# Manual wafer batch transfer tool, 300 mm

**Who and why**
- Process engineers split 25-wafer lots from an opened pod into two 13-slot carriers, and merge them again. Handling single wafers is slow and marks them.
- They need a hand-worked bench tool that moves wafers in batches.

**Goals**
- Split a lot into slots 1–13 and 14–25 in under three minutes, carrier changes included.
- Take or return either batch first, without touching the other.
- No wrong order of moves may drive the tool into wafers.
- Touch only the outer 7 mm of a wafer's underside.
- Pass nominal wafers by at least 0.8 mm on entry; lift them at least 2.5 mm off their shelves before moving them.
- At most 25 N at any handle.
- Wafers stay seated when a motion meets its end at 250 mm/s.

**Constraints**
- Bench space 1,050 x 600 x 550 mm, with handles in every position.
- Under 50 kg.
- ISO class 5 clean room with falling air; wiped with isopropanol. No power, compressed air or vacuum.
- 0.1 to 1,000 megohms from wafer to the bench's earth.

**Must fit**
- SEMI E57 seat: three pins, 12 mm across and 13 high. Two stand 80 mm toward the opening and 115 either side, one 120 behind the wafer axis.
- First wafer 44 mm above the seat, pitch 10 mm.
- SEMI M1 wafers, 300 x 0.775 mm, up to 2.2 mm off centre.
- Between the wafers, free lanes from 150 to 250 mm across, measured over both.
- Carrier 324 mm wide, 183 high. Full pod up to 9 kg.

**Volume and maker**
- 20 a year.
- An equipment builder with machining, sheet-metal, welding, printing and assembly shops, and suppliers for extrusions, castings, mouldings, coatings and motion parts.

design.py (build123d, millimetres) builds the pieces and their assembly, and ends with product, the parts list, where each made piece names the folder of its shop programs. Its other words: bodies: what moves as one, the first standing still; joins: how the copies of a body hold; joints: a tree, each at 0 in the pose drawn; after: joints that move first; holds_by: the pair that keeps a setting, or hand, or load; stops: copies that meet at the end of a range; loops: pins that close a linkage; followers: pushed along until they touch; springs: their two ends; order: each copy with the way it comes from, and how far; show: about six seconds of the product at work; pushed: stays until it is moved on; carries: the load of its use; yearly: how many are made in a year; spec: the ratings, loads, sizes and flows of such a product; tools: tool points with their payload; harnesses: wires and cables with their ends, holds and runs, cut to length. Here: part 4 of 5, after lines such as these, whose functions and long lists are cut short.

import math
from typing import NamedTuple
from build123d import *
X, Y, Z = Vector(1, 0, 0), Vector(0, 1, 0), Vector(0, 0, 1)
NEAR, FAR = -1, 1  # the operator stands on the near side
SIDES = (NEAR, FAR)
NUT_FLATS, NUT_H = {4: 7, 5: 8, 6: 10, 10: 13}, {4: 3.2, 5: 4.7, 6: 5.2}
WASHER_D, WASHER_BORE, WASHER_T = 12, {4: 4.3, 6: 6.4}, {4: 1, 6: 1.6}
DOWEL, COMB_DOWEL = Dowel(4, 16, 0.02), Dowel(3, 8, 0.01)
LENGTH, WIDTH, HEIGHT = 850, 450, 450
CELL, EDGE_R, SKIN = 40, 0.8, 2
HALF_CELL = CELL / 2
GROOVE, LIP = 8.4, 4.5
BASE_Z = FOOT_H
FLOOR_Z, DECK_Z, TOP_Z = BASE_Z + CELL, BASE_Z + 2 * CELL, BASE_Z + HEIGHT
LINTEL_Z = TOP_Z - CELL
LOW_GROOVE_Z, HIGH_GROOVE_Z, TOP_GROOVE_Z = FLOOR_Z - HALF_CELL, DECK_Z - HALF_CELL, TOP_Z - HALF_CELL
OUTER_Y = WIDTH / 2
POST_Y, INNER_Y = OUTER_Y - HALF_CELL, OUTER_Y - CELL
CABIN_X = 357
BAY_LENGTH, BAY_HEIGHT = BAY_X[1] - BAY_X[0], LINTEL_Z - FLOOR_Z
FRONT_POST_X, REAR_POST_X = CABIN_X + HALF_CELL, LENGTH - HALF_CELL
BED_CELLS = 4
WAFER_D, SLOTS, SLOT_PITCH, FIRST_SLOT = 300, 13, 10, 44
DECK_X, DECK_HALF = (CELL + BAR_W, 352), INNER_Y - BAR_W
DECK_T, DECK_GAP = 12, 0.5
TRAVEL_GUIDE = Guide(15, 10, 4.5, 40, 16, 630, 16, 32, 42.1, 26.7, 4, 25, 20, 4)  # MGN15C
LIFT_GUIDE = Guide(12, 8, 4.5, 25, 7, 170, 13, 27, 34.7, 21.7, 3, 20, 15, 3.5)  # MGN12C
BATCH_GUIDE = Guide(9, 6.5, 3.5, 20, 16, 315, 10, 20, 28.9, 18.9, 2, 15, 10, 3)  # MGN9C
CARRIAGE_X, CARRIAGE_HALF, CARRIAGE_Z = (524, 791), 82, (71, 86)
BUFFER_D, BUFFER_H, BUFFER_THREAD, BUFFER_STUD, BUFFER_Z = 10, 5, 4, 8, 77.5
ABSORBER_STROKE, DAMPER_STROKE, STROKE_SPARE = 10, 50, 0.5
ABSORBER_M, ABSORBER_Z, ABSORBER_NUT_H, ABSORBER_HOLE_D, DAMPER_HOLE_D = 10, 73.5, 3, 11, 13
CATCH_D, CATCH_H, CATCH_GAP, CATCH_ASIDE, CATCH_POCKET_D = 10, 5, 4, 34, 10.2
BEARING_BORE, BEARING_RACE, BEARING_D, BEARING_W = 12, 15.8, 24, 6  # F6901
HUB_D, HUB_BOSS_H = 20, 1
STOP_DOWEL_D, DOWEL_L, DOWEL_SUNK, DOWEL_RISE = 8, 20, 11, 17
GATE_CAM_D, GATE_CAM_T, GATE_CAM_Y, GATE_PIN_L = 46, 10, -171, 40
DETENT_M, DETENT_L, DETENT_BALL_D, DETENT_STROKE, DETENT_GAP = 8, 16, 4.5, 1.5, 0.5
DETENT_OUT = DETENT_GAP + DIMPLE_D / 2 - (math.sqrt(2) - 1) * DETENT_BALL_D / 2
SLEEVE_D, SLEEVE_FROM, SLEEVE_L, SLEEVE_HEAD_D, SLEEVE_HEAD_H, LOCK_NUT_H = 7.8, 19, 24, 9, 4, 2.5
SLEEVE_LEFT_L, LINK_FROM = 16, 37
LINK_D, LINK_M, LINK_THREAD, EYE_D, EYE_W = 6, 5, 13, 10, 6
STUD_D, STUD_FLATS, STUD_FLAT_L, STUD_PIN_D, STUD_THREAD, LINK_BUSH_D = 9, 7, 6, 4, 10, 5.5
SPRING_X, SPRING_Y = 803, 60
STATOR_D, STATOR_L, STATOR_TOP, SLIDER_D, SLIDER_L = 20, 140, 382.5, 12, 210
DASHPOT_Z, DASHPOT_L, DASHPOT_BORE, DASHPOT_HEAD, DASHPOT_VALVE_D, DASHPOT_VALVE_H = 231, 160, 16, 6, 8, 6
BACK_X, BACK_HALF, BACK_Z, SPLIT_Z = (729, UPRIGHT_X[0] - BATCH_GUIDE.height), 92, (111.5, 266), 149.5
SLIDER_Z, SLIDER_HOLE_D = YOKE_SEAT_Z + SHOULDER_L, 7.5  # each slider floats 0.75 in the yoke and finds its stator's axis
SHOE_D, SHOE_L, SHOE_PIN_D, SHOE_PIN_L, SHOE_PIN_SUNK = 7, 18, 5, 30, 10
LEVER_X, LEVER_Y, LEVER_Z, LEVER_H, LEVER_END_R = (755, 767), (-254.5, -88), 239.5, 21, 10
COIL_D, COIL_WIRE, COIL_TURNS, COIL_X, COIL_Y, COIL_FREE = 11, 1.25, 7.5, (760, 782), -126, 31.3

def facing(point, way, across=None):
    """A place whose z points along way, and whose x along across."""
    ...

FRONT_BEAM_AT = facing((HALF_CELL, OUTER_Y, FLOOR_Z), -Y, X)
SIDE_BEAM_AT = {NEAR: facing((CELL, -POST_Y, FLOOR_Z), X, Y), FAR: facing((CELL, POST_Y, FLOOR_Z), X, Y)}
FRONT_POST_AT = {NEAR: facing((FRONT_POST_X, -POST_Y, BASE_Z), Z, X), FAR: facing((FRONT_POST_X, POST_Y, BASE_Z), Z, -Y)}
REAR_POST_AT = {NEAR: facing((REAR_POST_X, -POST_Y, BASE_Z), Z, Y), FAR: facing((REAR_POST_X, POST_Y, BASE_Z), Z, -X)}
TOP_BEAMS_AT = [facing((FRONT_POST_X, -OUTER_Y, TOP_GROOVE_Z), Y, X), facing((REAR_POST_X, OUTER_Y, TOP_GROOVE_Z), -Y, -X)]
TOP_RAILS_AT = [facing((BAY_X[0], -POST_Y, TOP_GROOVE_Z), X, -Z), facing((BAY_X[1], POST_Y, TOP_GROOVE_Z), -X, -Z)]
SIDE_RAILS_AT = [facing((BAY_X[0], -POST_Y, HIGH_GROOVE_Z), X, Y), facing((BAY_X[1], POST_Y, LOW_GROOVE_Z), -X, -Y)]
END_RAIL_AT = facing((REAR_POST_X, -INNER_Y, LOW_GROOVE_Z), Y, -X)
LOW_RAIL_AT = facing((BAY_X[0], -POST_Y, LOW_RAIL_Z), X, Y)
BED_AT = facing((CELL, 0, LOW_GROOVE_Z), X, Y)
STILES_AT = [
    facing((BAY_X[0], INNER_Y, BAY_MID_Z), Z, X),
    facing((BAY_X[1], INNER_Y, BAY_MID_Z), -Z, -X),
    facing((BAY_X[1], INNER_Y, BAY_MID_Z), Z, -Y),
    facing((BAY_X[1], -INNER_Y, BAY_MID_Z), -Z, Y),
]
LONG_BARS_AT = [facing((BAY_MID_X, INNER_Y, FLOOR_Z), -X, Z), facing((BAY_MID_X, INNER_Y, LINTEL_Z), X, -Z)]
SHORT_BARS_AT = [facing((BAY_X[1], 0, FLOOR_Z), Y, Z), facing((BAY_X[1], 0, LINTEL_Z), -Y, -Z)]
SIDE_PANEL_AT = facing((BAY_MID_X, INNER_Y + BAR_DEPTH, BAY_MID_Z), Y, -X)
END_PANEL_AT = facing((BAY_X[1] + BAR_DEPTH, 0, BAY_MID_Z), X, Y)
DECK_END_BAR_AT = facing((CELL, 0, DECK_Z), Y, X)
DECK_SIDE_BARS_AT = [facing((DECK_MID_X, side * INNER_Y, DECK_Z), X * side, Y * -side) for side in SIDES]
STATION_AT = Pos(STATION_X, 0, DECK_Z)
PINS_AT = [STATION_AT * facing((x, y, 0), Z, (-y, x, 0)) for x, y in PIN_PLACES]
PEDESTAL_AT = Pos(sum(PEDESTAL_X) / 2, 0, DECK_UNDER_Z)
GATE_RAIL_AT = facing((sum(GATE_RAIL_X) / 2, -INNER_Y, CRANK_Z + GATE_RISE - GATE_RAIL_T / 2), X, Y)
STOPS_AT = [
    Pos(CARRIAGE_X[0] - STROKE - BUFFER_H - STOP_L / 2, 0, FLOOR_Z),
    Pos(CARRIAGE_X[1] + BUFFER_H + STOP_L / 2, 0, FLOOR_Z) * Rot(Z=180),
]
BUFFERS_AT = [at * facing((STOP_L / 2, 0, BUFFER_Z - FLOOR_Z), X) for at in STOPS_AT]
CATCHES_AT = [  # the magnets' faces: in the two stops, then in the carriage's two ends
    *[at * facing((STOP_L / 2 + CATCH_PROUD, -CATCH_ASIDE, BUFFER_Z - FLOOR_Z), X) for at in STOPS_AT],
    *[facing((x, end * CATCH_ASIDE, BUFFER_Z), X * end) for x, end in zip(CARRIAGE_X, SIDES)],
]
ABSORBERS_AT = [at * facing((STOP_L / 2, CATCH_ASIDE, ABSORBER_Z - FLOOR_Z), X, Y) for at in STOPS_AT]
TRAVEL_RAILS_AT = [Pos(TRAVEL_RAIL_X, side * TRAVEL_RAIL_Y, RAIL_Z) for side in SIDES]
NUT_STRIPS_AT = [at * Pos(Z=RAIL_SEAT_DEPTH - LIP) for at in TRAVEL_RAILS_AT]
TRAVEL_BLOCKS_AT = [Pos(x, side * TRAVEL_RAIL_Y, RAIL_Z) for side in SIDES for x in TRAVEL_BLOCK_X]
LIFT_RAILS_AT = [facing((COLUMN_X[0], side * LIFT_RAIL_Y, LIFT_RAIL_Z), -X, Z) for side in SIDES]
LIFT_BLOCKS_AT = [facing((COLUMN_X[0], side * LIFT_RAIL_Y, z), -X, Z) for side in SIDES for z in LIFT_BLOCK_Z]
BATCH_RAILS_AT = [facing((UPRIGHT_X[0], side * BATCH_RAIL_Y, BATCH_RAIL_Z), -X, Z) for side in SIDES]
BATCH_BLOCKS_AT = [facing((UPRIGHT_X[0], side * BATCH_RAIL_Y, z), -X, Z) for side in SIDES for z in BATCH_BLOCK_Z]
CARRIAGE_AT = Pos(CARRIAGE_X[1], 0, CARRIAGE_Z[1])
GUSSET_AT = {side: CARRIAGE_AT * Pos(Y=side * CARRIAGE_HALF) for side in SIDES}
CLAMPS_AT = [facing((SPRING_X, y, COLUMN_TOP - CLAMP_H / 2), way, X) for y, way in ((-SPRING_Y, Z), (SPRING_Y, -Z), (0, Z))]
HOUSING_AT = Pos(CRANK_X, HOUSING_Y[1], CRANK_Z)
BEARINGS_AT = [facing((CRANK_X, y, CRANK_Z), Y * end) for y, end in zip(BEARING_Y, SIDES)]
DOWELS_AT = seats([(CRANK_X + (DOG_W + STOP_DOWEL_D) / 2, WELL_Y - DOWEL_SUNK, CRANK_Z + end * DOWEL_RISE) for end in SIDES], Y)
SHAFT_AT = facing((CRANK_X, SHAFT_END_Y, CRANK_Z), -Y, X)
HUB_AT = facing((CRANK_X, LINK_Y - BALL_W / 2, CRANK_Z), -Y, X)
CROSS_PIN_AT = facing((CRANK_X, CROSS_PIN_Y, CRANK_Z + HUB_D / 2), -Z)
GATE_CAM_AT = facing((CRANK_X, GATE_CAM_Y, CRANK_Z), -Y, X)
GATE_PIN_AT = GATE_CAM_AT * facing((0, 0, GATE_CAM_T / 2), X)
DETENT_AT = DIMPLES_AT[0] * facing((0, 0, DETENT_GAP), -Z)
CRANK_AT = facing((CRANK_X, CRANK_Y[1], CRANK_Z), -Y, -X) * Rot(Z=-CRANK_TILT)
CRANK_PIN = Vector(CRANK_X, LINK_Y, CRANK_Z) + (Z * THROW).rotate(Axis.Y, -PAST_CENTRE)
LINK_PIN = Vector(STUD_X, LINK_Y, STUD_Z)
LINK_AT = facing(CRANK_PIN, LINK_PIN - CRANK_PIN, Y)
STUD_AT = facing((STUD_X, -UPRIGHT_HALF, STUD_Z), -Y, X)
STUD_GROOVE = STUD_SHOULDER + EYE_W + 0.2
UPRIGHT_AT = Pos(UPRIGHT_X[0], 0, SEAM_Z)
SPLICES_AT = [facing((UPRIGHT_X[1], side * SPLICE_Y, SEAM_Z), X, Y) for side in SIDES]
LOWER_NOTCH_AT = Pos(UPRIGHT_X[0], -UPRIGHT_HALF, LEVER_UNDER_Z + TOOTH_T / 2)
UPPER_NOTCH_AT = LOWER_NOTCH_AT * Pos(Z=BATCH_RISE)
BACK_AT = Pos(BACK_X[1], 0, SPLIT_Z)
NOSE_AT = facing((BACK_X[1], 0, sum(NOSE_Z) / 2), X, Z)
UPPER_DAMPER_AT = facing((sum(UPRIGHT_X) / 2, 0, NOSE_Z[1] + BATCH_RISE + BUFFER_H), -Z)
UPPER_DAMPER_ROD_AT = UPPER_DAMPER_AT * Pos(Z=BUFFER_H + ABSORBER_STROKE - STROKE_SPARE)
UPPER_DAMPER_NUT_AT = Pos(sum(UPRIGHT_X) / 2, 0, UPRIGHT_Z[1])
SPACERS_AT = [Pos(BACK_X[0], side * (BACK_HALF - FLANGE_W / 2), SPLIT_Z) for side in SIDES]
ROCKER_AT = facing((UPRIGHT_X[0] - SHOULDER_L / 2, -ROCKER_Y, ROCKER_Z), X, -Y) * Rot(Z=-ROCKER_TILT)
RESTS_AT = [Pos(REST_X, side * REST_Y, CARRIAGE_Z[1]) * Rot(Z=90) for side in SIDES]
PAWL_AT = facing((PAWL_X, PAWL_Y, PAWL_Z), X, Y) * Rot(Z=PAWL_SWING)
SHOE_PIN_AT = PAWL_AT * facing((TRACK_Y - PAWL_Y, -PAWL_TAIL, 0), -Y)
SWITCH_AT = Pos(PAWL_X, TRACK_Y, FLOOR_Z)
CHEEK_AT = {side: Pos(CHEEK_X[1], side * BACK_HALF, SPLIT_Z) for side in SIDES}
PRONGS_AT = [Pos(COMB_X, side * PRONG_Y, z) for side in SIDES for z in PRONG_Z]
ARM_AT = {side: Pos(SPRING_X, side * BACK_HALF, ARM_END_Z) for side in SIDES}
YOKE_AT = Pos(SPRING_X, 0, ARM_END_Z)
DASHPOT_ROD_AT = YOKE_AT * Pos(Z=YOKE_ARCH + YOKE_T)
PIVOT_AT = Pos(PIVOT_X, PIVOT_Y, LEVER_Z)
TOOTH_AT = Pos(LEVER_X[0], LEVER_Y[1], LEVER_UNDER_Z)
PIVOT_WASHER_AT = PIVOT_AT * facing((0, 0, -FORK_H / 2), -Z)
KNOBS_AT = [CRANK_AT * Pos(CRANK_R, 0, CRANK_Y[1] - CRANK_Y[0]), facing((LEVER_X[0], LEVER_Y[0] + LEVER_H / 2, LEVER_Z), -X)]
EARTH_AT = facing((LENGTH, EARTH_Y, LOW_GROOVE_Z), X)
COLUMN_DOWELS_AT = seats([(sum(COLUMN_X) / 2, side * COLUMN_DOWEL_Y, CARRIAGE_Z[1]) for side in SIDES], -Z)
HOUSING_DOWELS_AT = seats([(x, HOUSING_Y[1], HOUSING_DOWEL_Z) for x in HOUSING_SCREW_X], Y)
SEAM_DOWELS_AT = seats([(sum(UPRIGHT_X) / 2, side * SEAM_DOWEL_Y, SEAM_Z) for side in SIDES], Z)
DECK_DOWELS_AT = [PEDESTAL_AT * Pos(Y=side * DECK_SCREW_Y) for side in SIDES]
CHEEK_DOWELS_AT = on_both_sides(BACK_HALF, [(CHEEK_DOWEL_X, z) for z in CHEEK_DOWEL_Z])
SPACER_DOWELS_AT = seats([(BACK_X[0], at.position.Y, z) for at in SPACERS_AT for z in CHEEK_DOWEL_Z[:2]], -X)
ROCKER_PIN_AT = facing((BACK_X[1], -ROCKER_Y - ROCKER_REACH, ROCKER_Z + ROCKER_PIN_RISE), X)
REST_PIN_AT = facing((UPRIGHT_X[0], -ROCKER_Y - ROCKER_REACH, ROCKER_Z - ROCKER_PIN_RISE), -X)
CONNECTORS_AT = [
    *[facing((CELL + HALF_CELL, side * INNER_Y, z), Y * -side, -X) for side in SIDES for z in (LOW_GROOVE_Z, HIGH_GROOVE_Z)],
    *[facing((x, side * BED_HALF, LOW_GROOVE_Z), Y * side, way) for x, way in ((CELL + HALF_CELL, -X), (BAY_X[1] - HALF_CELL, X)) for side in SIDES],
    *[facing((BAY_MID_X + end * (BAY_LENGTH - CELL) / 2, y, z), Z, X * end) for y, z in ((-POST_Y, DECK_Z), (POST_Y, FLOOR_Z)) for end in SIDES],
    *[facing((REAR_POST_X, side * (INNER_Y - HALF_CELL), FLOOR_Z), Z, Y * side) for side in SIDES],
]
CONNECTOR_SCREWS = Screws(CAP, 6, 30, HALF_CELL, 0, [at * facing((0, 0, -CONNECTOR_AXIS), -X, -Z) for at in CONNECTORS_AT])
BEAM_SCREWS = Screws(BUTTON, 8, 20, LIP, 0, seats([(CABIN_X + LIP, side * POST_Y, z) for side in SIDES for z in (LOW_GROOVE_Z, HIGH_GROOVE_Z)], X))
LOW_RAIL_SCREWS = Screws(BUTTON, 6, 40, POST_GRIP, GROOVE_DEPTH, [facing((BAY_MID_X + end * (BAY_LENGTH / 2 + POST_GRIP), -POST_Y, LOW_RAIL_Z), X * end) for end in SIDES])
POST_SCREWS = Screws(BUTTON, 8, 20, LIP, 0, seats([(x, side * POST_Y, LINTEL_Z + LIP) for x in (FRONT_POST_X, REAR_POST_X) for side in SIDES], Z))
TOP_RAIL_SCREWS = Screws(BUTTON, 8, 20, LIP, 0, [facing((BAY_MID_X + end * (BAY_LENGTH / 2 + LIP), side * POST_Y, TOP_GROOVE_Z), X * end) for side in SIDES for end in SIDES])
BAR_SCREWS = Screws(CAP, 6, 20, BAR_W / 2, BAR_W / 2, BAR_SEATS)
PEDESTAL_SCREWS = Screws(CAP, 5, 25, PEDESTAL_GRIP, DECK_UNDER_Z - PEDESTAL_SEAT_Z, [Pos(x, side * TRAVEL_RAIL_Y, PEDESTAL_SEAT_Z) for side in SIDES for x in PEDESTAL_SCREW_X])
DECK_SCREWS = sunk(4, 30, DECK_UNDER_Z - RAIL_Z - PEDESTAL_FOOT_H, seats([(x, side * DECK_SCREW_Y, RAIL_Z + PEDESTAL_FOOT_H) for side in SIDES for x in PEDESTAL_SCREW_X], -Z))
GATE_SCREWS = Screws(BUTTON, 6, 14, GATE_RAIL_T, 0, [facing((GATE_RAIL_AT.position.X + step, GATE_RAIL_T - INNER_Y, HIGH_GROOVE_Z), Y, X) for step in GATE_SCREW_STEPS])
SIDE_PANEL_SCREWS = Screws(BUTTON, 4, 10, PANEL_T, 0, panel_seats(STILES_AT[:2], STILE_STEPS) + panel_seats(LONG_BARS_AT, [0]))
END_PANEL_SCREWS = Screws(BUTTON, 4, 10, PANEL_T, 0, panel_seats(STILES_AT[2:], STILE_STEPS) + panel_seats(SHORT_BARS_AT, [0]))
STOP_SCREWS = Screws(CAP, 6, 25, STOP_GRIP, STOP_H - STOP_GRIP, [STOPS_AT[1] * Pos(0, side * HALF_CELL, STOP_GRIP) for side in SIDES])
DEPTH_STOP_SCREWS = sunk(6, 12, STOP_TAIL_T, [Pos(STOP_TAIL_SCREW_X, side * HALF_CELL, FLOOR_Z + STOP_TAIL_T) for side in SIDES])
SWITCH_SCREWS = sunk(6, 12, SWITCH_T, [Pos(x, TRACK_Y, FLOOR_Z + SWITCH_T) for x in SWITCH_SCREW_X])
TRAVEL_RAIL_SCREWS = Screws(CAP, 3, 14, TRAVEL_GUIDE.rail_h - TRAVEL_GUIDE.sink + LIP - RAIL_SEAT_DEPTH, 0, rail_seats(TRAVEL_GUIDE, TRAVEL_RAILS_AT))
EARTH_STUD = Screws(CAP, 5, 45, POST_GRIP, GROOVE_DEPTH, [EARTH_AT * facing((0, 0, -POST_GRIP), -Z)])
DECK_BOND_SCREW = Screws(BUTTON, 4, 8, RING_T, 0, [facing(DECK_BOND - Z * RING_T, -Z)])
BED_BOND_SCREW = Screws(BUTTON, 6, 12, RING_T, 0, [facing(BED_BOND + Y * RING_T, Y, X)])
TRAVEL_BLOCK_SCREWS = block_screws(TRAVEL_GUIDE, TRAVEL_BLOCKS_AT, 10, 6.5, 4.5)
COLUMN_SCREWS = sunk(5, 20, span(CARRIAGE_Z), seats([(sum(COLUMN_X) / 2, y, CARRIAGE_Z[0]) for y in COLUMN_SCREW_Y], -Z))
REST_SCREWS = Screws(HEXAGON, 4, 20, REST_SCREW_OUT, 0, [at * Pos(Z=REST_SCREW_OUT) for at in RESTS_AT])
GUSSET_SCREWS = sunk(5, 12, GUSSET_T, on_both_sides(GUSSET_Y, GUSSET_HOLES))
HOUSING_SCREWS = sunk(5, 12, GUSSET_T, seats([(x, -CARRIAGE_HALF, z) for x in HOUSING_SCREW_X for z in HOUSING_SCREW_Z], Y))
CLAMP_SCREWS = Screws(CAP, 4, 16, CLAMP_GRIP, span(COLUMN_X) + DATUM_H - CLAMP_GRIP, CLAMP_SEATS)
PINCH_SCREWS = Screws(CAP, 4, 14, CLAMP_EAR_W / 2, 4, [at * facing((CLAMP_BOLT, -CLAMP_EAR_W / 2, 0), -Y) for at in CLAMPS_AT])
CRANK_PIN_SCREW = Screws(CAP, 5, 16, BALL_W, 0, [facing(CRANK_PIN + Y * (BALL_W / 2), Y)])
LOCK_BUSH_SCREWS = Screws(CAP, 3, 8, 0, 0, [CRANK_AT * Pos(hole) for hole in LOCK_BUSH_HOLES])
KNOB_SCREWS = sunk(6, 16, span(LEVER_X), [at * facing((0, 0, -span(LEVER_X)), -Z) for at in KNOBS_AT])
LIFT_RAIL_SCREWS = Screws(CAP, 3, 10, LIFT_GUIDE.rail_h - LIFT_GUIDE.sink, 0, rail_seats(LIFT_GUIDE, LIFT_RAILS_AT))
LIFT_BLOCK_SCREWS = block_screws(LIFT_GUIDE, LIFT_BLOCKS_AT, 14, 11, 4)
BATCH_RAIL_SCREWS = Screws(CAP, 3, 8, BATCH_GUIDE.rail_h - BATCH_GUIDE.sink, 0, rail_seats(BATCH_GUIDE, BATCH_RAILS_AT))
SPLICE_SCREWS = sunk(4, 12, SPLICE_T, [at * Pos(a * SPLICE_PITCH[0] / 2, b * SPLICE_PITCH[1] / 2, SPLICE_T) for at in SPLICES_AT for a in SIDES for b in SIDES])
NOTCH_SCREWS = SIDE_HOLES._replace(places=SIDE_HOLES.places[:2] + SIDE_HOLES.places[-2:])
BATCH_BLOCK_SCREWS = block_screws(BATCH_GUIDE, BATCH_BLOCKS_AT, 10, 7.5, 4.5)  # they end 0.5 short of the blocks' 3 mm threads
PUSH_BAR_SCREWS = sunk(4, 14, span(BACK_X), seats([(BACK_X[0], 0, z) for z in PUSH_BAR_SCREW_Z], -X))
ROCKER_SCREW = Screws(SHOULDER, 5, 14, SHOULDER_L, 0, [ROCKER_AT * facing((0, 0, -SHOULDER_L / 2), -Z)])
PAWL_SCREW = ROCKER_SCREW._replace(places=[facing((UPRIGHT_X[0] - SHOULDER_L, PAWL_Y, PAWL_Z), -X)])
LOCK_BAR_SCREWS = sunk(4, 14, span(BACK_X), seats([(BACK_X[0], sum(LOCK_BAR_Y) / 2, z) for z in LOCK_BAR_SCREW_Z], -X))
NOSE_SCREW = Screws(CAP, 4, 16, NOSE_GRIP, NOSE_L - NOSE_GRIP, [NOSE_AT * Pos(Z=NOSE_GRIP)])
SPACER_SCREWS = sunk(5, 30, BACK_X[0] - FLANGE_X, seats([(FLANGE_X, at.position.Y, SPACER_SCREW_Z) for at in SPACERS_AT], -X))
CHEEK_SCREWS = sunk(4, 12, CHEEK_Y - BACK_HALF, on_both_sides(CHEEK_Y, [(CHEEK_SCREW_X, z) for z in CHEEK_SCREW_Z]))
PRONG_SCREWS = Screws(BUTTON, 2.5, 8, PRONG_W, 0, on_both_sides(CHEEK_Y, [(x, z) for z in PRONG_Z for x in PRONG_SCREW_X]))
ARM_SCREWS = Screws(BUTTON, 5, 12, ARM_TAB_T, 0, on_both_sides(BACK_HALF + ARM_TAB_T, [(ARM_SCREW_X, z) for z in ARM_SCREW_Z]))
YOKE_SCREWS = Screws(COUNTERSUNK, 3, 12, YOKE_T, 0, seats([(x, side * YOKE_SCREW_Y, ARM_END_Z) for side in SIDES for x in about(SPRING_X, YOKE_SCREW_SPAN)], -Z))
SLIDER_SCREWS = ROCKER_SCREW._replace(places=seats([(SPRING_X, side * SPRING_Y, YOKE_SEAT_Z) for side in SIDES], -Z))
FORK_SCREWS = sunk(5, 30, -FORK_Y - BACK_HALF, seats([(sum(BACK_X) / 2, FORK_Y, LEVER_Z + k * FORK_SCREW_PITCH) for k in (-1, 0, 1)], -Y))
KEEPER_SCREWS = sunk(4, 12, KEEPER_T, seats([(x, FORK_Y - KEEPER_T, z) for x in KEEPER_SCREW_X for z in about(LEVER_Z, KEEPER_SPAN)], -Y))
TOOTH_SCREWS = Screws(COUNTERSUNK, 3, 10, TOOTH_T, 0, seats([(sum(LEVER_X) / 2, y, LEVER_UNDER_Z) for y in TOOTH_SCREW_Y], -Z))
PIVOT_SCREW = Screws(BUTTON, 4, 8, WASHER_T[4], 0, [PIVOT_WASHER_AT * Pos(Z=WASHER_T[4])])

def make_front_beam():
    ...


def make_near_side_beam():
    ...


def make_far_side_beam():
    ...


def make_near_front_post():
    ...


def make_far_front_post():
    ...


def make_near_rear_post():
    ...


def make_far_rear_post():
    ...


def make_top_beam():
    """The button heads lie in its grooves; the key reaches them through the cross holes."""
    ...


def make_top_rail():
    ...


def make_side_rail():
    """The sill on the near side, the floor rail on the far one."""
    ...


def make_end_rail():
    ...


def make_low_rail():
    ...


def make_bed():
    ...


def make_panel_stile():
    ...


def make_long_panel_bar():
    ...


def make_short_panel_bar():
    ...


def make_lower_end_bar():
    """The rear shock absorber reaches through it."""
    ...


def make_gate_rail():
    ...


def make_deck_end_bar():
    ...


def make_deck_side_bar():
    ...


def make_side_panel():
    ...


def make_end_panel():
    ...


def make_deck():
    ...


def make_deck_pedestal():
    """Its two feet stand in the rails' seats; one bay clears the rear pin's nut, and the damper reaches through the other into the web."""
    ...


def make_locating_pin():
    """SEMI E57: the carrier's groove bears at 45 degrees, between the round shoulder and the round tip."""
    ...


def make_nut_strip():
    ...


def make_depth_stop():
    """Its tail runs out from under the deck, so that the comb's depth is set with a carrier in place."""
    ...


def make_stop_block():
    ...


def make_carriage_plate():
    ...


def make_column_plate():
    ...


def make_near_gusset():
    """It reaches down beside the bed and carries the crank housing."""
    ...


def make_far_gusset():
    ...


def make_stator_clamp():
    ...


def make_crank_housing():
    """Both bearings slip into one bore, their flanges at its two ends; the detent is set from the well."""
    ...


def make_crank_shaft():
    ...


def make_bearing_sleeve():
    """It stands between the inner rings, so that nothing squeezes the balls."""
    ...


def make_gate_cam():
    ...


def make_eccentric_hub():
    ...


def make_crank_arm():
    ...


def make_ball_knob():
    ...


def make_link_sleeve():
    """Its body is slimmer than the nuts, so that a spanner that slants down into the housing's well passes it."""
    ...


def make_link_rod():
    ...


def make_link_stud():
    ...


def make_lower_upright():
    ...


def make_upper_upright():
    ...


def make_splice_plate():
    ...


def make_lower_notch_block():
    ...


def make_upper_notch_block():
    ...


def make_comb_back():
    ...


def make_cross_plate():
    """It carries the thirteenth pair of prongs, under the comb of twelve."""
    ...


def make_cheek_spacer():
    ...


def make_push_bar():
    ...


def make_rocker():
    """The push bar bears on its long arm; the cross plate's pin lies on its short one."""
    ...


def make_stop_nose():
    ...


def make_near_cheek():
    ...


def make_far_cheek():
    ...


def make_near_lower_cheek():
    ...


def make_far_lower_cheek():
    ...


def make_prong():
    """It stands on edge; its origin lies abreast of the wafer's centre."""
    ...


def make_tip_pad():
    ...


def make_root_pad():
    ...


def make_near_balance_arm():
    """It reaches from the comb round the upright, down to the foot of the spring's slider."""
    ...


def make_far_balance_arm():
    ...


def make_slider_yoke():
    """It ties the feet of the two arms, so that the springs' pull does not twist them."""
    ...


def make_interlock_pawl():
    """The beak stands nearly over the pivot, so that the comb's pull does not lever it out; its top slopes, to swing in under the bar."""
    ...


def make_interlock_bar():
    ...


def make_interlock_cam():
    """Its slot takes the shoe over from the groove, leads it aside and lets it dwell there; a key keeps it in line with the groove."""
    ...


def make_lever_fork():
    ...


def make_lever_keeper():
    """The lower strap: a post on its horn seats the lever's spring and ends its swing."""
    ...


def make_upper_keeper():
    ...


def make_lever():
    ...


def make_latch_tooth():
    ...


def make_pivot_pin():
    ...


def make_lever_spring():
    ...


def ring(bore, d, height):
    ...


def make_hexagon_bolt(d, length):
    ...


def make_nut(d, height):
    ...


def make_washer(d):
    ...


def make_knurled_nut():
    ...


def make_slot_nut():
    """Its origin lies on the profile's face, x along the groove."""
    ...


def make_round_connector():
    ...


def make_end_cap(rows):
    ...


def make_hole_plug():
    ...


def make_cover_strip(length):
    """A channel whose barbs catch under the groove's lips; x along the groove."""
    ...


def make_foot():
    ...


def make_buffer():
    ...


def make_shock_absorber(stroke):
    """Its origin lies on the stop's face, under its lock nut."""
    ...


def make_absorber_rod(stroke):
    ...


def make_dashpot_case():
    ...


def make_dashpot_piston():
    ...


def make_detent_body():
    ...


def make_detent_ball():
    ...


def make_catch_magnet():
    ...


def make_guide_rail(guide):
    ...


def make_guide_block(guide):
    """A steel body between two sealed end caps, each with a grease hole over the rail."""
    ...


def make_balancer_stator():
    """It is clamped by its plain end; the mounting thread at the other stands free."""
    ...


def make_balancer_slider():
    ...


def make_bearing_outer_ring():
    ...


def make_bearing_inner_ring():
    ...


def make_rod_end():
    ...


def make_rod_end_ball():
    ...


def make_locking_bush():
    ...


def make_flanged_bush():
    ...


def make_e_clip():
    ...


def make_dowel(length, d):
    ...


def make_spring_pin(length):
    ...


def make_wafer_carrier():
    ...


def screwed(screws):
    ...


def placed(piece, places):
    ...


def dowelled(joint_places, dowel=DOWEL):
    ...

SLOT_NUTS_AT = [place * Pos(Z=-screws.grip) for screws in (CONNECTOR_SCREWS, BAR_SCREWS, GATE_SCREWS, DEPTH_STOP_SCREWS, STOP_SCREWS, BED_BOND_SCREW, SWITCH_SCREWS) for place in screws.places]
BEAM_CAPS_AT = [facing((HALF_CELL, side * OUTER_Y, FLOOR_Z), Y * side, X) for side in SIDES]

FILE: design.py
TOP_CAPS_AT = [facing((x, side * OUTER_Y, TOP_GROOVE_Z), Y * side, X) for side in SIDES for x in (FRONT_POST_X, REAR_POST_X)]
SQUARE_CAPS_AT = TOP_CAPS_AT + [facing((x, side * POST_Y, BASE_Z), -Z, X) for side in SIDES for x in (FRONT_POST_X, REAR_POST_X)]
PLUGS_AT = [place * Pos(Z=CELL - LIP) for place in POST_SCREWS.places + TOP_RAIL_SCREWS.places]
FRONT_STRIP_AT = facing((HALF_CELL, -OUTER_Y, DECK_Z), Z, Y)
SIDE_STRIPS_AT = [Pos(CELL, side * POST_Y, DECK_Z) for side in SIDES]
POST_STRIPS_AT = [facing((FRONT_POST_X, side * INNER_Y, DECK_Z), Y * -side, Z) for side in SIDES]
FEET_AT = [Pos(x, side * y, BASE_Z) for x, y in ((HALF_CELL + 5, INNER_Y), (REAR_POST_X, DECK_HALF)) for side in SIDES]
PIN_WASHERS_AT = [at * facing((0, 0, -DECK_T), -Z) for at in PINS_AT]
STATORS_AT = [Pos(SPRING_X, side * SPRING_Y, STATOR_TOP - STATOR_L) for side in SIDES]
SLIDERS_AT = [Pos(SPRING_X, side * SPRING_Y, SLIDER_Z) for side in SIDES]
ABSORBER_RODS_AT = [at * Pos(Z=BUFFER_H + out) for at, out in zip(ABSORBERS_AT, (DAMPER_STROKE - STROKE_SPARE, 0))]
DETENT_BALL_AT = DETENT_AT * Pos(Z=DETENT_OUT - DETENT_BALL_D / 2)
LEVER_BUSHES_AT = [PIVOT_AT * facing((0, 0, end * LEVER_H / 2), Z * end) for end in SIDES]
COIL_ENDS = [[x, COIL_Y, LEVER_Z] for x in COIL_X]

if __name__ == "__main__":
    assembly = Compound(
        children=[
            FRONT_BEAM_AT * make_front_beam(),  # Front beam-1
            SIDE_BEAM_AT[NEAR] * make_near_side_beam(),  # Near side beam-1
            SIDE_BEAM_AT[FAR] * make_far_side_beam(),  # Far side beam-1
            FRONT_POST_AT[NEAR] * make_near_front_post(),  # Near front post-1
            FRONT_POST_AT[FAR] * make_far_front_post(),  # Far front post-1
            REAR_POST_AT[NEAR] * make_near_rear_post(),  # Near rear post-1
            REAR_POST_AT[FAR] * make_far_rear_post(),  # Far rear post-1
            *placed(make_top_beam(), TOP_BEAMS_AT),  # Top beam
            *placed(make_top_rail(), TOP_RAILS_AT),  # Top rail
            *placed(make_side_rail(), SIDE_RAILS_AT),  # Side rail
            END_RAIL_AT * make_end_rail(),  # End rail-1
            LOW_RAIL_AT * make_low_rail(),  # Low rail-1
            BED_AT * make_bed(),  # Bed-1
            *placed(make_panel_stile(), STILES_AT),  # Panel stile
            *placed(make_long_panel_bar(), LONG_BARS_AT),  # Long panel bar
            SHORT_BARS_AT[0] * make_lower_end_bar(),  # Lower end bar-1
            SHORT_BARS_AT[1] * make_short_panel_bar(),  # Short panel bar-1
            SIDE_PANEL_AT * make_side_panel(),  # Side panel-1
            END_PANEL_AT * make_end_panel(),  # End panel-1
            *placed(make_round_connector(), CONNECTORS_AT),  # Round connector
            *placed(make_slot_nut(), SLOT_NUTS_AT),  # Slot nut
            *screwed(CONNECTOR_SCREWS),  # Connector screw
            *screwed(BEAM_SCREWS),  # Beam screw
            *screwed(LOW_RAIL_SCREWS),  # Low rail screw
            *screwed(POST_SCREWS),  # Post screw
            *screwed(TOP_RAIL_SCREWS),  # Top rail screw
            *screwed(BAR_SCREWS),  # Bar screw
            *screwed(SIDE_PANEL_SCREWS),  # Side panel screw
            *screwed(END_PANEL_SCREWS),  # End panel screw
            *placed(make_end_cap(2), BEAM_CAPS_AT),  # Beam cap
            *placed(make_end_cap(1), SQUARE_CAPS_AT),  # Square cap
            *placed(make_hole_plug(), PLUGS_AT),  # Hole plug
            FRONT_STRIP_AT * make_cover_strip(WIDTH),  # Front cover strip-1
            *placed(make_cover_strip(CABIN_X - CELL), SIDE_STRIPS_AT),  # Side cover strip
            *placed(make_cover_strip(LINTEL_Z - DECK_Z), POST_STRIPS_AT),  # Post cover strip
            *placed(make_foot(), FEET_AT),  # Foot
            *screwed(EARTH_STUD),  # Earth stud
            EARTH_AT * make_nut(5, NUT_H[5]),  # Earth nut-1
            EARTH_AT * Pos(Z=NUT_H[5]) * make_knurled_nut(),  # Knurled nut-1
            DECK_END_BAR_AT * make_deck_end_bar(),  # Deck end bar-1
            *placed(make_deck_side_bar(), DECK_SIDE_BARS_AT),  # Deck side bar
            STATION_AT * make_deck(),  # Deck-1
            PEDESTAL_AT * make_deck_pedestal(),  # Deck pedestal-1
            *screwed(PEDESTAL_SCREWS),  # Pedestal screw
            *dowelled(DECK_DOWELS_AT),  # Deck dowel
            *screwed(DECK_SCREWS),  # Deck screw
            *placed(make_locating_pin(), PINS_AT),  # Locating pin
            *placed(make_washer(6), PIN_WASHERS_AT),  # Pin washer
            *placed(make_nut(6, NUT_H[6]), [at * Pos(Z=WASHER_T[6]) for at in PIN_WASHERS_AT]),  # Pin nut
            *screwed(DECK_BOND_SCREW),  # Deck bond screw
            *screwed(BED_BOND_SCREW),  # Bed bond screw
            STATION_AT * make_wafer_carrier(),  # Wafer carrier-1
            *placed(make_nut_strip(), NUT_STRIPS_AT),  # Nut strip
            *placed(make_guide_rail(TRAVEL_GUIDE), TRAVEL_RAILS_AT),  # Travel rail
            *screwed(TRAVEL_RAIL_SCREWS),  # Travel rail screw
            STOPS_AT[0] * make_depth_stop(),  # Depth stop-1
            *screwed(DEPTH_STOP_SCREWS),  # Depth stop screw
            STOPS_AT[1] * make_stop_block(),  # Stop block-1
            *screwed(STOP_SCREWS),  # Stop block screw
            *placed(make_buffer(), BUFFERS_AT),  # Buffer
            ABSORBERS_AT[0] * make_shock_absorber(DAMPER_STROKE),  # Damper-1
            ABSORBER_RODS_AT[0] * make_absorber_rod(DAMPER_STROKE),  # Damper rod-1
            ABSORBERS_AT[1] * make_shock_absorber(ABSORBER_STROKE),  # Shock absorber-1
            ABSORBER_RODS_AT[1] * make_absorber_rod(ABSORBER_STROKE),  # Absorber rod-1
            *placed(make_nut(ABSORBER_M, ABSORBER_NUT_H), [*ABSORBERS_AT, UPPER_DAMPER_NUT_AT]),  # Absorber nut
            GATE_RAIL_AT * make_gate_rail(),  # Gate rail-1
            *screwed(GATE_SCREWS),  # Gate screw
            *placed(make_catch_magnet(), [at * Pos(Z=-CATCH_H) for at in CATCHES_AT]),  # Catch magnet
            *placed(make_guide_block(TRAVEL_GUIDE), TRAVEL_BLOCKS_AT),  # Travel block
            CARRIAGE_AT * make_carriage_plate(),  # Carriage plate-1
            *screwed(TRAVEL_BLOCK_SCREWS),  # Travel block screw
            *placed(make_hexagon_bolt(REST_SCREWS.d, REST_SCREWS.length), REST_SCREWS.places),  # Rest screw
            *placed(make_nut(REST_SCREWS.d, NUT_H[REST_SCREWS.d]), RESTS_AT),  # Rest nut
            CARRIAGE_AT * make_column_plate(),  # Column plate-1
            *dowelled(COLUMN_DOWELS_AT),  # Column dowel
            *screwed(COLUMN_SCREWS),  # Column screw
            GUSSET_AT[NEAR] * make_near_gusset(),  # Near gusset-1
            GUSSET_AT[FAR] * make_far_gusset(),  # Far gusset-1
            *screwed(GUSSET_SCREWS),  # Gusset screw
            *placed(make_stator_clamp(), CLAMPS_AT),  # Stator clamp
            *screwed(CLAMP_SCREWS),  # Stator clamp screw
            *screwed(PINCH_SCREWS),  # Pinch screw
            *placed(make_balancer_stator(), STATORS_AT),  # Balancer stator
            Pos(SPRING_X, 0, DASHPOT_Z) * make_dashpot_case(),  # Dashpot case-1
            *placed(make_guide_rail(LIFT_GUIDE), LIFT_RAILS_AT),  # Lift rail
            *screwed(LIFT_RAIL_SCREWS),  # Lift rail screw
            HOUSING_AT * make_crank_housing(),  # Crank housing-1
            *dowelled(HOUSING_DOWELS_AT),  # Housing dowel
            *screwed(HOUSING_SCREWS),  # Housing screw
            *placed(make_dowel(DOWEL_L, STOP_DOWEL_D), DOWELS_AT),  # Stop dowel
            *placed(make_bearing_outer_ring(), BEARINGS_AT),  # Bearing outer ring
            *placed(make_bearing_inner_ring(), BEARINGS_AT),  # Bearing inner ring
            SHAFT_AT * make_crank_shaft(),  # Crank shaft-1
            BEARINGS_AT[0] * Pos(Z=BEARING_W) * make_bearing_sleeve(),  # Bearing sleeve-1
            GATE_CAM_AT * make_gate_cam(),  # Gate cam-1
            GATE_PIN_AT * Pos(Z=-GATE_PIN_L / 2) * make_spring_pin(GATE_PIN_L),  # Gate pin-1
            DETENT_AT * make_detent_body(),  # Detent body-1
            DETENT_BALL_AT * make_detent_ball(),  # Detent ball-1
            HUB_AT * make_eccentric_hub(),  # Eccentric hub-1
            CROSS_PIN_AT * make_spring_pin(HUB_D),  # Cross pin-1
            CRANK_AT * make_crank_arm(),  # Crank arm-1
            CRANK_AT * make_locking_bush(),  # Locking bush-1
            *screwed(LOCK_BUSH_SCREWS),  # Locking bush screw
            *placed(make_ball_knob(), KNOBS_AT),  # Ball knob
            *screwed(KNOB_SCREWS),  # Knob screw
            facing(CRANK_PIN, Y) * make_rod_end_ball(),  # Rod end ball-1
            *screwed(CRANK_PIN_SCREW),  # Crank pin screw
            LINK_AT * make_rod_end(),  # Rod end-1
            LINK_AT * Pos(Z=SLEEVE_FROM) * make_link_sleeve(),  # Link sleeve-1
            LINK_AT * Pos(Z=SLEEVE_FROM - LOCK_NUT_H) * make_nut(LINK_M, LOCK_NUT_H),  # Rod end nut-1
            LINK_AT * Pos(Z=SLEEVE_FROM + SLEEVE_L) * make_nut(LINK_M, LOCK_NUT_H),  # Link nut-1
            LINK_AT * Pos(Z=LINK_FROM) * make_link_rod(),  # Link rod-1
            facing(LINK_PIN - Y * (EYE_W / 2), Y) * ring(STUD_PIN_D, LINK_BUSH_D + 0.04, EYE_W),  # Link bush-1
            STUD_AT * make_link_stud(),  # Link stud-1
            STUD_AT * Pos(Z=STUD_GROOVE + 0.05) * make_e_clip(),  # Link clip-1
            *placed(make_guide_block(LIFT_GUIDE), LIFT_BLOCKS_AT),  # Lift block
            UPRIGHT_AT * make_lower_upright(),  # Lower upright-1
            UPRIGHT_AT * make_upper_upright(),  # Upper upright-1
            UPPER_DAMPER_AT * make_shock_absorber(ABSORBER_STROKE),  # Upper damper-1
            UPPER_DAMPER_ROD_AT * make_absorber_rod(ABSORBER_STROKE),  # Upper damper rod-1
            *dowelled(SEAM_DOWELS_AT),  # Seam dowel
            *screwed(LIFT_BLOCK_SCREWS),  # Lift block screw
            *placed(make_splice_plate(), SPLICES_AT),  # Splice plate
            *screwed(SPLICE_SCREWS),  # Splice screw
            *placed(make_guide_rail(BATCH_GUIDE), BATCH_RAILS_AT),  # Batch rail
            *screwed(BATCH_RAIL_SCREWS),  # Batch rail screw
            LOWER_NOTCH_AT * make_lower_notch_block(),  # Lower notch block-1
            UPPER_NOTCH_AT * make_upper_notch_block(),  # Upper notch block-1
            *screwed(NOTCH_SCREWS),  # Notch block screw
            *placed(make_guide_block(BATCH_GUIDE), BATCH_BLOCKS_AT),  # Batch block
            BACK_AT * make_comb_back(),  # Comb back-1
            BACK_AT * make_cross_plate(),  # Cross plate-1
            *screwed(BATCH_BLOCK_SCREWS),  # Batch block screw
            BACK_AT * make_push_bar(),  # Push bar-1
            *screwed(PUSH_BAR_SCREWS),  # Push bar screw
            ROCKER_AT * make_rocker(),  # Rocker-1
            *screwed(ROCKER_SCREW),  # Rocker screw
            *dowelled([ROCKER_PIN_AT]),  # Rocker pin
            *dowelled([REST_PIN_AT]),  # Rest pin
            NOSE_AT * make_stop_nose(),  # Stop nose-1
            *screwed(NOSE_SCREW),  # Nose screw
            *placed(make_cheek_spacer(), SPACERS_AT),  # Cheek spacer
            *screwed(SPACER_SCREWS),  # Spacer screw
            *dowelled(SPACER_DOWELS_AT, COMB_DOWEL),  # Spacer dowel
            *dowelled(CHEEK_DOWELS_AT, COMB_DOWEL),  # Cheek dowel
            CHEEK_AT[NEAR] * make_near_cheek(),  # Near cheek-1
            CHEEK_AT[FAR] * make_far_cheek(),  # Far cheek-1
            CHEEK_AT[NEAR] * make_near_lower_cheek(),  # Near lower cheek-1
            CHEEK_AT[FAR] * make_far_lower_cheek(),  # Far lower cheek-1
            *screwed(CHEEK_SCREWS),  # Cheek screw
            *placed(make_prong(), PRONGS_AT),  # Prong
            *placed(make_tip_pad(), PRONGS_AT),  # Tip pad
            *placed(make_root_pad(), PRONGS_AT),  # Root pad
            *screwed(PRONG_SCREWS),  # Prong screw
            ARM_AT[NEAR] * make_near_balance_arm(),  # Near balance arm-1
            ARM_AT[FAR] * make_far_balance_arm(),  # Far balance arm-1
            *screwed(ARM_SCREWS),  # Arm screw
            YOKE_AT * make_slider_yoke(),  # Slider yoke-1
            *screwed(YOKE_SCREWS),  # Yoke screw
            DASHPOT_ROD_AT * make_dashpot_piston(),  # Dashpot piston-1
            *placed(make_balancer_slider(), SLIDERS_AT),  # Balancer slider
            *screwed(SLIDER_SCREWS),  # Slider screw
            PAWL_AT * make_interlock_pawl(),  # Interlock pawl-1
            *screwed(PAWL_SCREW),  # Interlock pawl screw
            SHOE_PIN_AT * Pos(Z=-SHOE_PIN_SUNK) * make_dowel(SHOE_PIN_L, SHOE_PIN_D),  # Interlock pin-1
            SHOE_PIN_AT * Pos(Z=SHOE_PIN_L - SHOE_PIN_SUNK - SHOE_L) * ring(SHOE_PIN_D + 0.04, SHOE_D, SHOE_L),  # Interlock shoe-1
            BACK_AT * make_interlock_bar(),  # Interlock bar-1
            *screwed(LOCK_BAR_SCREWS),  # Interlock bar screw
            SWITCH_AT * make_interlock_cam(),  # Interlock cam-1
            *screwed(SWITCH_SCREWS),  # Interlock cam screw
            PIVOT_AT * make_lever_fork(),  # Lever fork-1

            *screwed(FORK_SCREWS),  # Fork screw
            PIVOT_AT * make_lever_keeper(),  # Lever keeper-1
            PIVOT_AT * make_upper_keeper(),  # Upper keeper-1
            *screwed(KEEPER_SCREWS),  # Keeper screw
            PIVOT_AT * make_pivot_pin(),  # Pivot pin-1
            PIVOT_WASHER_AT * make_washer(4),  # Pivot washer-1
            *screwed(PIVOT_SCREW),  # Pivot screw
            PIVOT_AT * make_lever(),  # Lever-1
            *placed(make_flanged_bush(), LEVER_BUSHES_AT),  # Lever bush
            TOOTH_AT * make_latch_tooth(),  # Latch tooth-1
            *screwed(TOOTH_SCREWS),  # Tooth screw
            facing(COIL_ENDS[0], X) * make_lever_spring(),  # Lever spring-1
        ]
    )


SCREWS = {
    "Connector screw": CONNECTOR_SCREWS,
    "Beam screw": BEAM_SCREWS,
    "Low rail screw": LOW_RAIL_SCREWS,
    "Post screw": POST_SCREWS,
    "Top rail screw": TOP_RAIL_SCREWS,
    "Bar screw": BAR_SCREWS,
    "Side panel screw": SIDE_PANEL_SCREWS,
    "End panel screw": END_PANEL_SCREWS,
    "Earth stud": EARTH_STUD,
    "Pedestal screw": PEDESTAL_SCREWS,
    "Gate screw": GATE_SCREWS,
    "Deck screw": DECK_SCREWS,
    "Deck bond screw": DECK_BOND_SCREW,
    "Bed bond screw": BED_BOND_SCREW,
    "Travel rail screw": TRAVEL_RAIL_SCREWS,
    "Depth stop screw": DEPTH_STOP_SCREWS,
    "Stop block screw": STOP_SCREWS,
    "Travel block screw": TRAVEL_BLOCK_SCREWS,
    "Rest screw": REST_SCREWS,
    "Column screw": COLUMN_SCREWS,
    "Gusset screw": GUSSET_SCREWS,
    "Stator clamp screw": CLAMP_SCREWS,
    "Pinch screw": PINCH_SCREWS,
    "Lift rail screw": LIFT_RAIL_SCREWS,
    "Housing screw": HOUSING_SCREWS,
    "Locking bush screw": LOCK_BUSH_SCREWS,
    "Knob screw": KNOB_SCREWS,
    "Crank pin screw": CRANK_PIN_SCREW,
    "Lift block screw": LIFT_BLOCK_SCREWS,
    "Splice screw": SPLICE_SCREWS,
    "Batch rail screw": BATCH_RAIL_SCREWS,
    "Notch block screw": NOTCH_SCREWS,
    "Batch block screw": BATCH_BLOCK_SCREWS,
    "Push bar screw": PUSH_BAR_SCREWS,
    "Rocker screw": ROCKER_SCREW,
    "Nose screw": NOSE_SCREW,
    "Spacer screw": SPACER_SCREWS,
    "Cheek screw": CHEEK_SCREWS,
    "Prong screw": PRONG_SCREWS,
    "Arm screw": ARM_SCREWS,
    "Yoke screw": YOKE_SCREWS,
    "Slider screw": SLIDER_SCREWS,
    "Interlock pawl screw": PAWL_SCREW,
    "Interlock bar screw": LOCK_BAR_SCREWS,
    "Interlock cam screw": SWITCH_SCREWS,
    "Fork screw": FORK_SCREWS,
    "Keeper screw": KEEPER_SCREWS,
    "Pivot screw": PIVOT_SCREW,
    "Tooth screw": TOOTH_SCREWS,
}
PLACES = {
    **{name: screws.places for name, screws in SCREWS.items()},
    "Round connector": CONNECTORS_AT,
    "Slot nut": SLOT_NUTS_AT,
    "Beam cap": BEAM_CAPS_AT,
    "Square cap": SQUARE_CAPS_AT,
    "Hole plug": PLUGS_AT,
    "Front cover strip": [FRONT_STRIP_AT],
    "Side cover strip": SIDE_STRIPS_AT,
    "Post cover strip": POST_STRIPS_AT,
    "Buffer": BUFFERS_AT,
    "Catch magnet": CATCHES_AT,
    "Lever bush": LEVER_BUSHES_AT,
    "Travel block": TRAVEL_BLOCKS_AT,
    "Lift block": LIFT_BLOCKS_AT,
    "Batch block": BATCH_BLOCKS_AT,
    **dict.fromkeys(("Prong", "Tip pad", "Root pad"), PRONGS_AT),
    **dict.fromkeys(("Locating pin", "Pin washer", "Pin nut"), PINS_AT),
    "Stator clamp": CLAMPS_AT,
    "Cheek dowel": CHEEK_DOWELS_AT,
    "Spacer dowel": SPACER_DOWELS_AT,
    "Foot": FEET_AT,
}
MEMBERS = {  # origin, length, columns and rows of cells
    "Front beam-1": (FRONT_BEAM_AT, WIDTH, 1, 2),
    "Near side beam-1": (SIDE_BEAM_AT[NEAR], CABIN_X - CELL, 1, 2),
    "Far side beam-1": (SIDE_BEAM_AT[FAR], CABIN_X - CELL, 1, 2),
    "Bed-1": (BED_AT, LENGTH - 2 * CELL, BED_CELLS, 1),
    "Near front post-1": (FRONT_POST_AT[NEAR], HEIGHT - CELL, 1, 1),
    "Far front post-1": (FRONT_POST_AT[FAR], HEIGHT - CELL, 1, 1),
    "Near rear post-1": (REAR_POST_AT[NEAR], HEIGHT - CELL, 1, 1),
    "Far rear post-1": (REAR_POST_AT[FAR], HEIGHT - CELL, 1, 1),
    "End rail-1": (END_RAIL_AT, 2 * INNER_Y, 1, 1),
    **{f"Side rail-{k}": (at, BAY_LENGTH, 1, 1) for k, at in enumerate(SIDE_RAILS_AT, 1)},
    **{f"Top rail-{k}": (at, BAY_LENGTH, 1, 1) for k, at in enumerate(TOP_RAILS_AT, 1)},
    **{f"Top beam-{k}": (at, WIDTH, 1, 1) for k, at in enumerate(TOP_BEAMS_AT, 1)},
}
COVER_STRIPS = ("Front cover strip", "Side cover strip", "Post cover strip")
LOCATING_DOWELS = {"Column dowel": "Column plate-1", "Housing dowel": "Crank housing-1", "Seam dowel": "Lower upright-1", "Deck dowel": "Deck pedestal-1"}
COMB_PARTS = ("Prong", "Tip pad", "Root pad", "Prong screw", "Cheek screw", "Cheek dowel", "Batch block", "Batch block screw")
PRESSED_TRIM = ("Beam cap", "Square cap", "Hole plug")
REAR_STOP_NUTS = [f"Slot nut-{k}" for k, at in enumerate(SLOT_NUTS_AT, 1) if (at.position - STOPS_AT[1].position).length < HALF_CELL + 1]


def every(*names):
    return [f"{name}-{k + 1}" for name in names for k in range(len(PLACES[name]))]


def both(*names):
    return [f"{name}-{k}" for name in names for k in (1, 2)]


def under_split(*names):
    """The copies that go with the thirteenth pair."""
    return [f"{name}-{k}" for name in names for k, place in enumerate(PLACES[name], 1) if place.position.Z < SPLIT_Z]


def over_split(*names):
    return [copy for copy in every(*names) if copy not in under_split(*names)]


def set_in(member, name):
    """The copies of a nut, connector, cap or strip that sit in this profile."""
    at, length, columns, rows = MEMBERS[member]
    points = [(at.inverse() * place * Pos(1, 0, -1)).position for place in PLACES[name]]
    return [f"{name}-{k}" for k, p in enumerate(points, 1) if abs(p.X) < columns * HALF_CELL and abs(p.Y) < rows * HALF_CELL and 0 < p.Z < length]


def put(copies, way=None, travel=60):
    step = {"put": [copies] if isinstance(copies, str) else copies}
    return step if way is None else {**step, "from": [round(v, 6) + 0 for v in way], "travel": travel}


def group(name, *steps):
    return {"group": name, "steps": list(steps)}


def driven_in(name, *numbers):
    """Screws and plugs go in along their own axes: one step for each way."""
    ways = {}
    for k, place in enumerate(PLACES[name], 1):
        if k in numbers or not numbers:
            ways.setdefault(tuple(round(v, 6) + 0 for v in place.z_axis.direction), []).append(f"{name}-{k}")
    travel = SCREWS[name].length + SCREWS[name].sink + 6 if name in SCREWS else 12
    return [put(copies, way, travel) for way, copies in ways.items()]


def loaded(member, *more):
    """A profile on the bench: its slot nuts slide in from the end, its connectors drop in with their screws."""
    at, length, _, _ = MEMBERS[member]
    steps = [put(member)]
    if nuts := [nut for nut in set_in(member, "Slot nut") if nut not in REAR_STOP_NUTS]:
        steps.append(put(nuts, at.z_axis.direction, length + 20))
    for copy in set_in(member, "Round connector"):
        k = int(copy.rpartition("-")[2])
        steps += [group(f"connector {k}", put(copy), *driven_in("Connector screw", k)), put(f"@connector {k}", CONNECTORS_AT[k - 1].z_axis.direction, 20)]
    return group(member, *steps, *more)


def panel_bar(copy, at, first_screw):
    return [put(copy, at.y_axis.direction), *driven_in("Bar screw", first_screw, first_screw + 1)]


def comb_half(word, side):
    """One side's prongs, with their pads, in the lower cheek and the cheek."""
    first = 1 if side == NEAR else SLOTS + 1
    steps = []
    for cheek, levels in ((f"{word} lower cheek", [first]), (f"{word} cheek", range(first + 1, first + SLOTS))):
        fitted = group(
            cheek,
            put(f"{cheek}-1"),
            *[
                step
                for k in levels
                for step in (group(f"prong {k}", put(f"Prong-{k}"), put([f"Tip pad-{k}", f"Root pad-{k}"], Z, 10)), put(f"@prong {k}", Y * side, 20))
            ],
            *driven_in("Prong screw", *[2 * k - n for k in levels for n in (0, 1)]),
        )
        steps += [fitted, put(f"@{cheek}", Y * side)]
    return steps


def stop_fittings(k, *absorber):
    way = ABSORBERS_AT[k - 1].z_axis.direction
    return [*driven_in("Buffer", k), *driven_in("Catch magnet", k), put(list(absorber), way, 100), put(f"Absorber nut-{k}", way, 100)]


ALONG_LINK = LINK_AT.z_axis.direction
# The near rail is screwed down against its datum wall; the far one is tightened as the carriage is run along it
LATE_RAIL_SCREWS = [k for k, at in enumerate(TRAVEL_RAIL_SCREWS.places, 1) if at.position.Y > 0 and at.position.X < CARRIAGE_X[0]]
EARLY_RAIL_SCREWS = [k + 1 for k in range(2 * TRAVEL_GUIDE.holes) if k + 1 not in LATE_RAIL_SCREWS]
CRANK_DRIVE = group(
    "crank drive",
    put("Crank housing-1"),
    put(both("Stop dowel", "Housing dowel"), Y),
    put(["Detent body-1", "Detent ball-1"], -Y),
    group(  # the one tight ring is pressed on by itself, before the shaft is in the housing
        "shaft",
        put("Crank shaft-1"),
        put("Gate cam-1", Y, 80),
        put("Gate pin-1", X),
        put(["Bearing outer ring-2", "Bearing inner ring-2"], Y),
        put("Bearing sleeve-1", Y),
    ),
    put("@shaft", -Y, 80),
    put(["Bearing outer ring-1", "Bearing inner ring-1"], Y),
    put("Eccentric hub-1", Y),
    put("Cross pin-1", Z),
    group(
        "link",
        put(["Rod end-1", "Rod end ball-1"]),
        put("Rod end nut-1", ALONG_LINK),
        put("Link sleeve-1", ALONG_LINK),
        group("link rod", put("Link rod-1"), put("Link bush-1", -Y), put("Link nut-1", -ALONG_LINK)),
        put("@link rod", ALONG_LINK),
    ),
    put("@link", Y),
    *driven_in("Crank pin screw"),
    put("Near gusset-1", Y),
    *driven_in("Housing screw"),
)
UPRIGHT = group(
    "upright",
    put("Lower upright-1"),
    put(both("Seam dowel"), Z),
    put("Upper upright-1", Z),
    put(both("Splice plate"), X),
    *driven_in("Splice screw"),
    put(both("Batch rail"), -X),
    *driven_in("Batch rail screw"),
    put(["Lower notch block-1", "Upper notch block-1", "Link stud-1"], -Y),
    *driven_in("Notch block screw"),
    put(["Rest pin-1", "Rocker-1"], -X),
    *driven_in("Rocker screw"),
)
COMB_BACK = group(
    "comb back",
    put("Comb back-1"),
    put(["Push bar-1", "Interlock bar-1", "Stop nose-1"], X),
    *driven_in("Push bar screw"),
    *driven_in("Interlock bar screw"),
    *driven_in("Nose screw"),
    *driven_in("Cheek dowel", 3, 4, 7, 8),
)
CROSS_PLATE = group(
    "cross plate",
    put("Cross plate-1"),
    put("Rocker pin-1", X),
    *driven_in("Spacer dowel"),
    put(both("Cheek spacer"), -X),
    *driven_in("Spacer screw"),
    *driven_in("Cheek dowel", 1, 2, 5, 6),
)
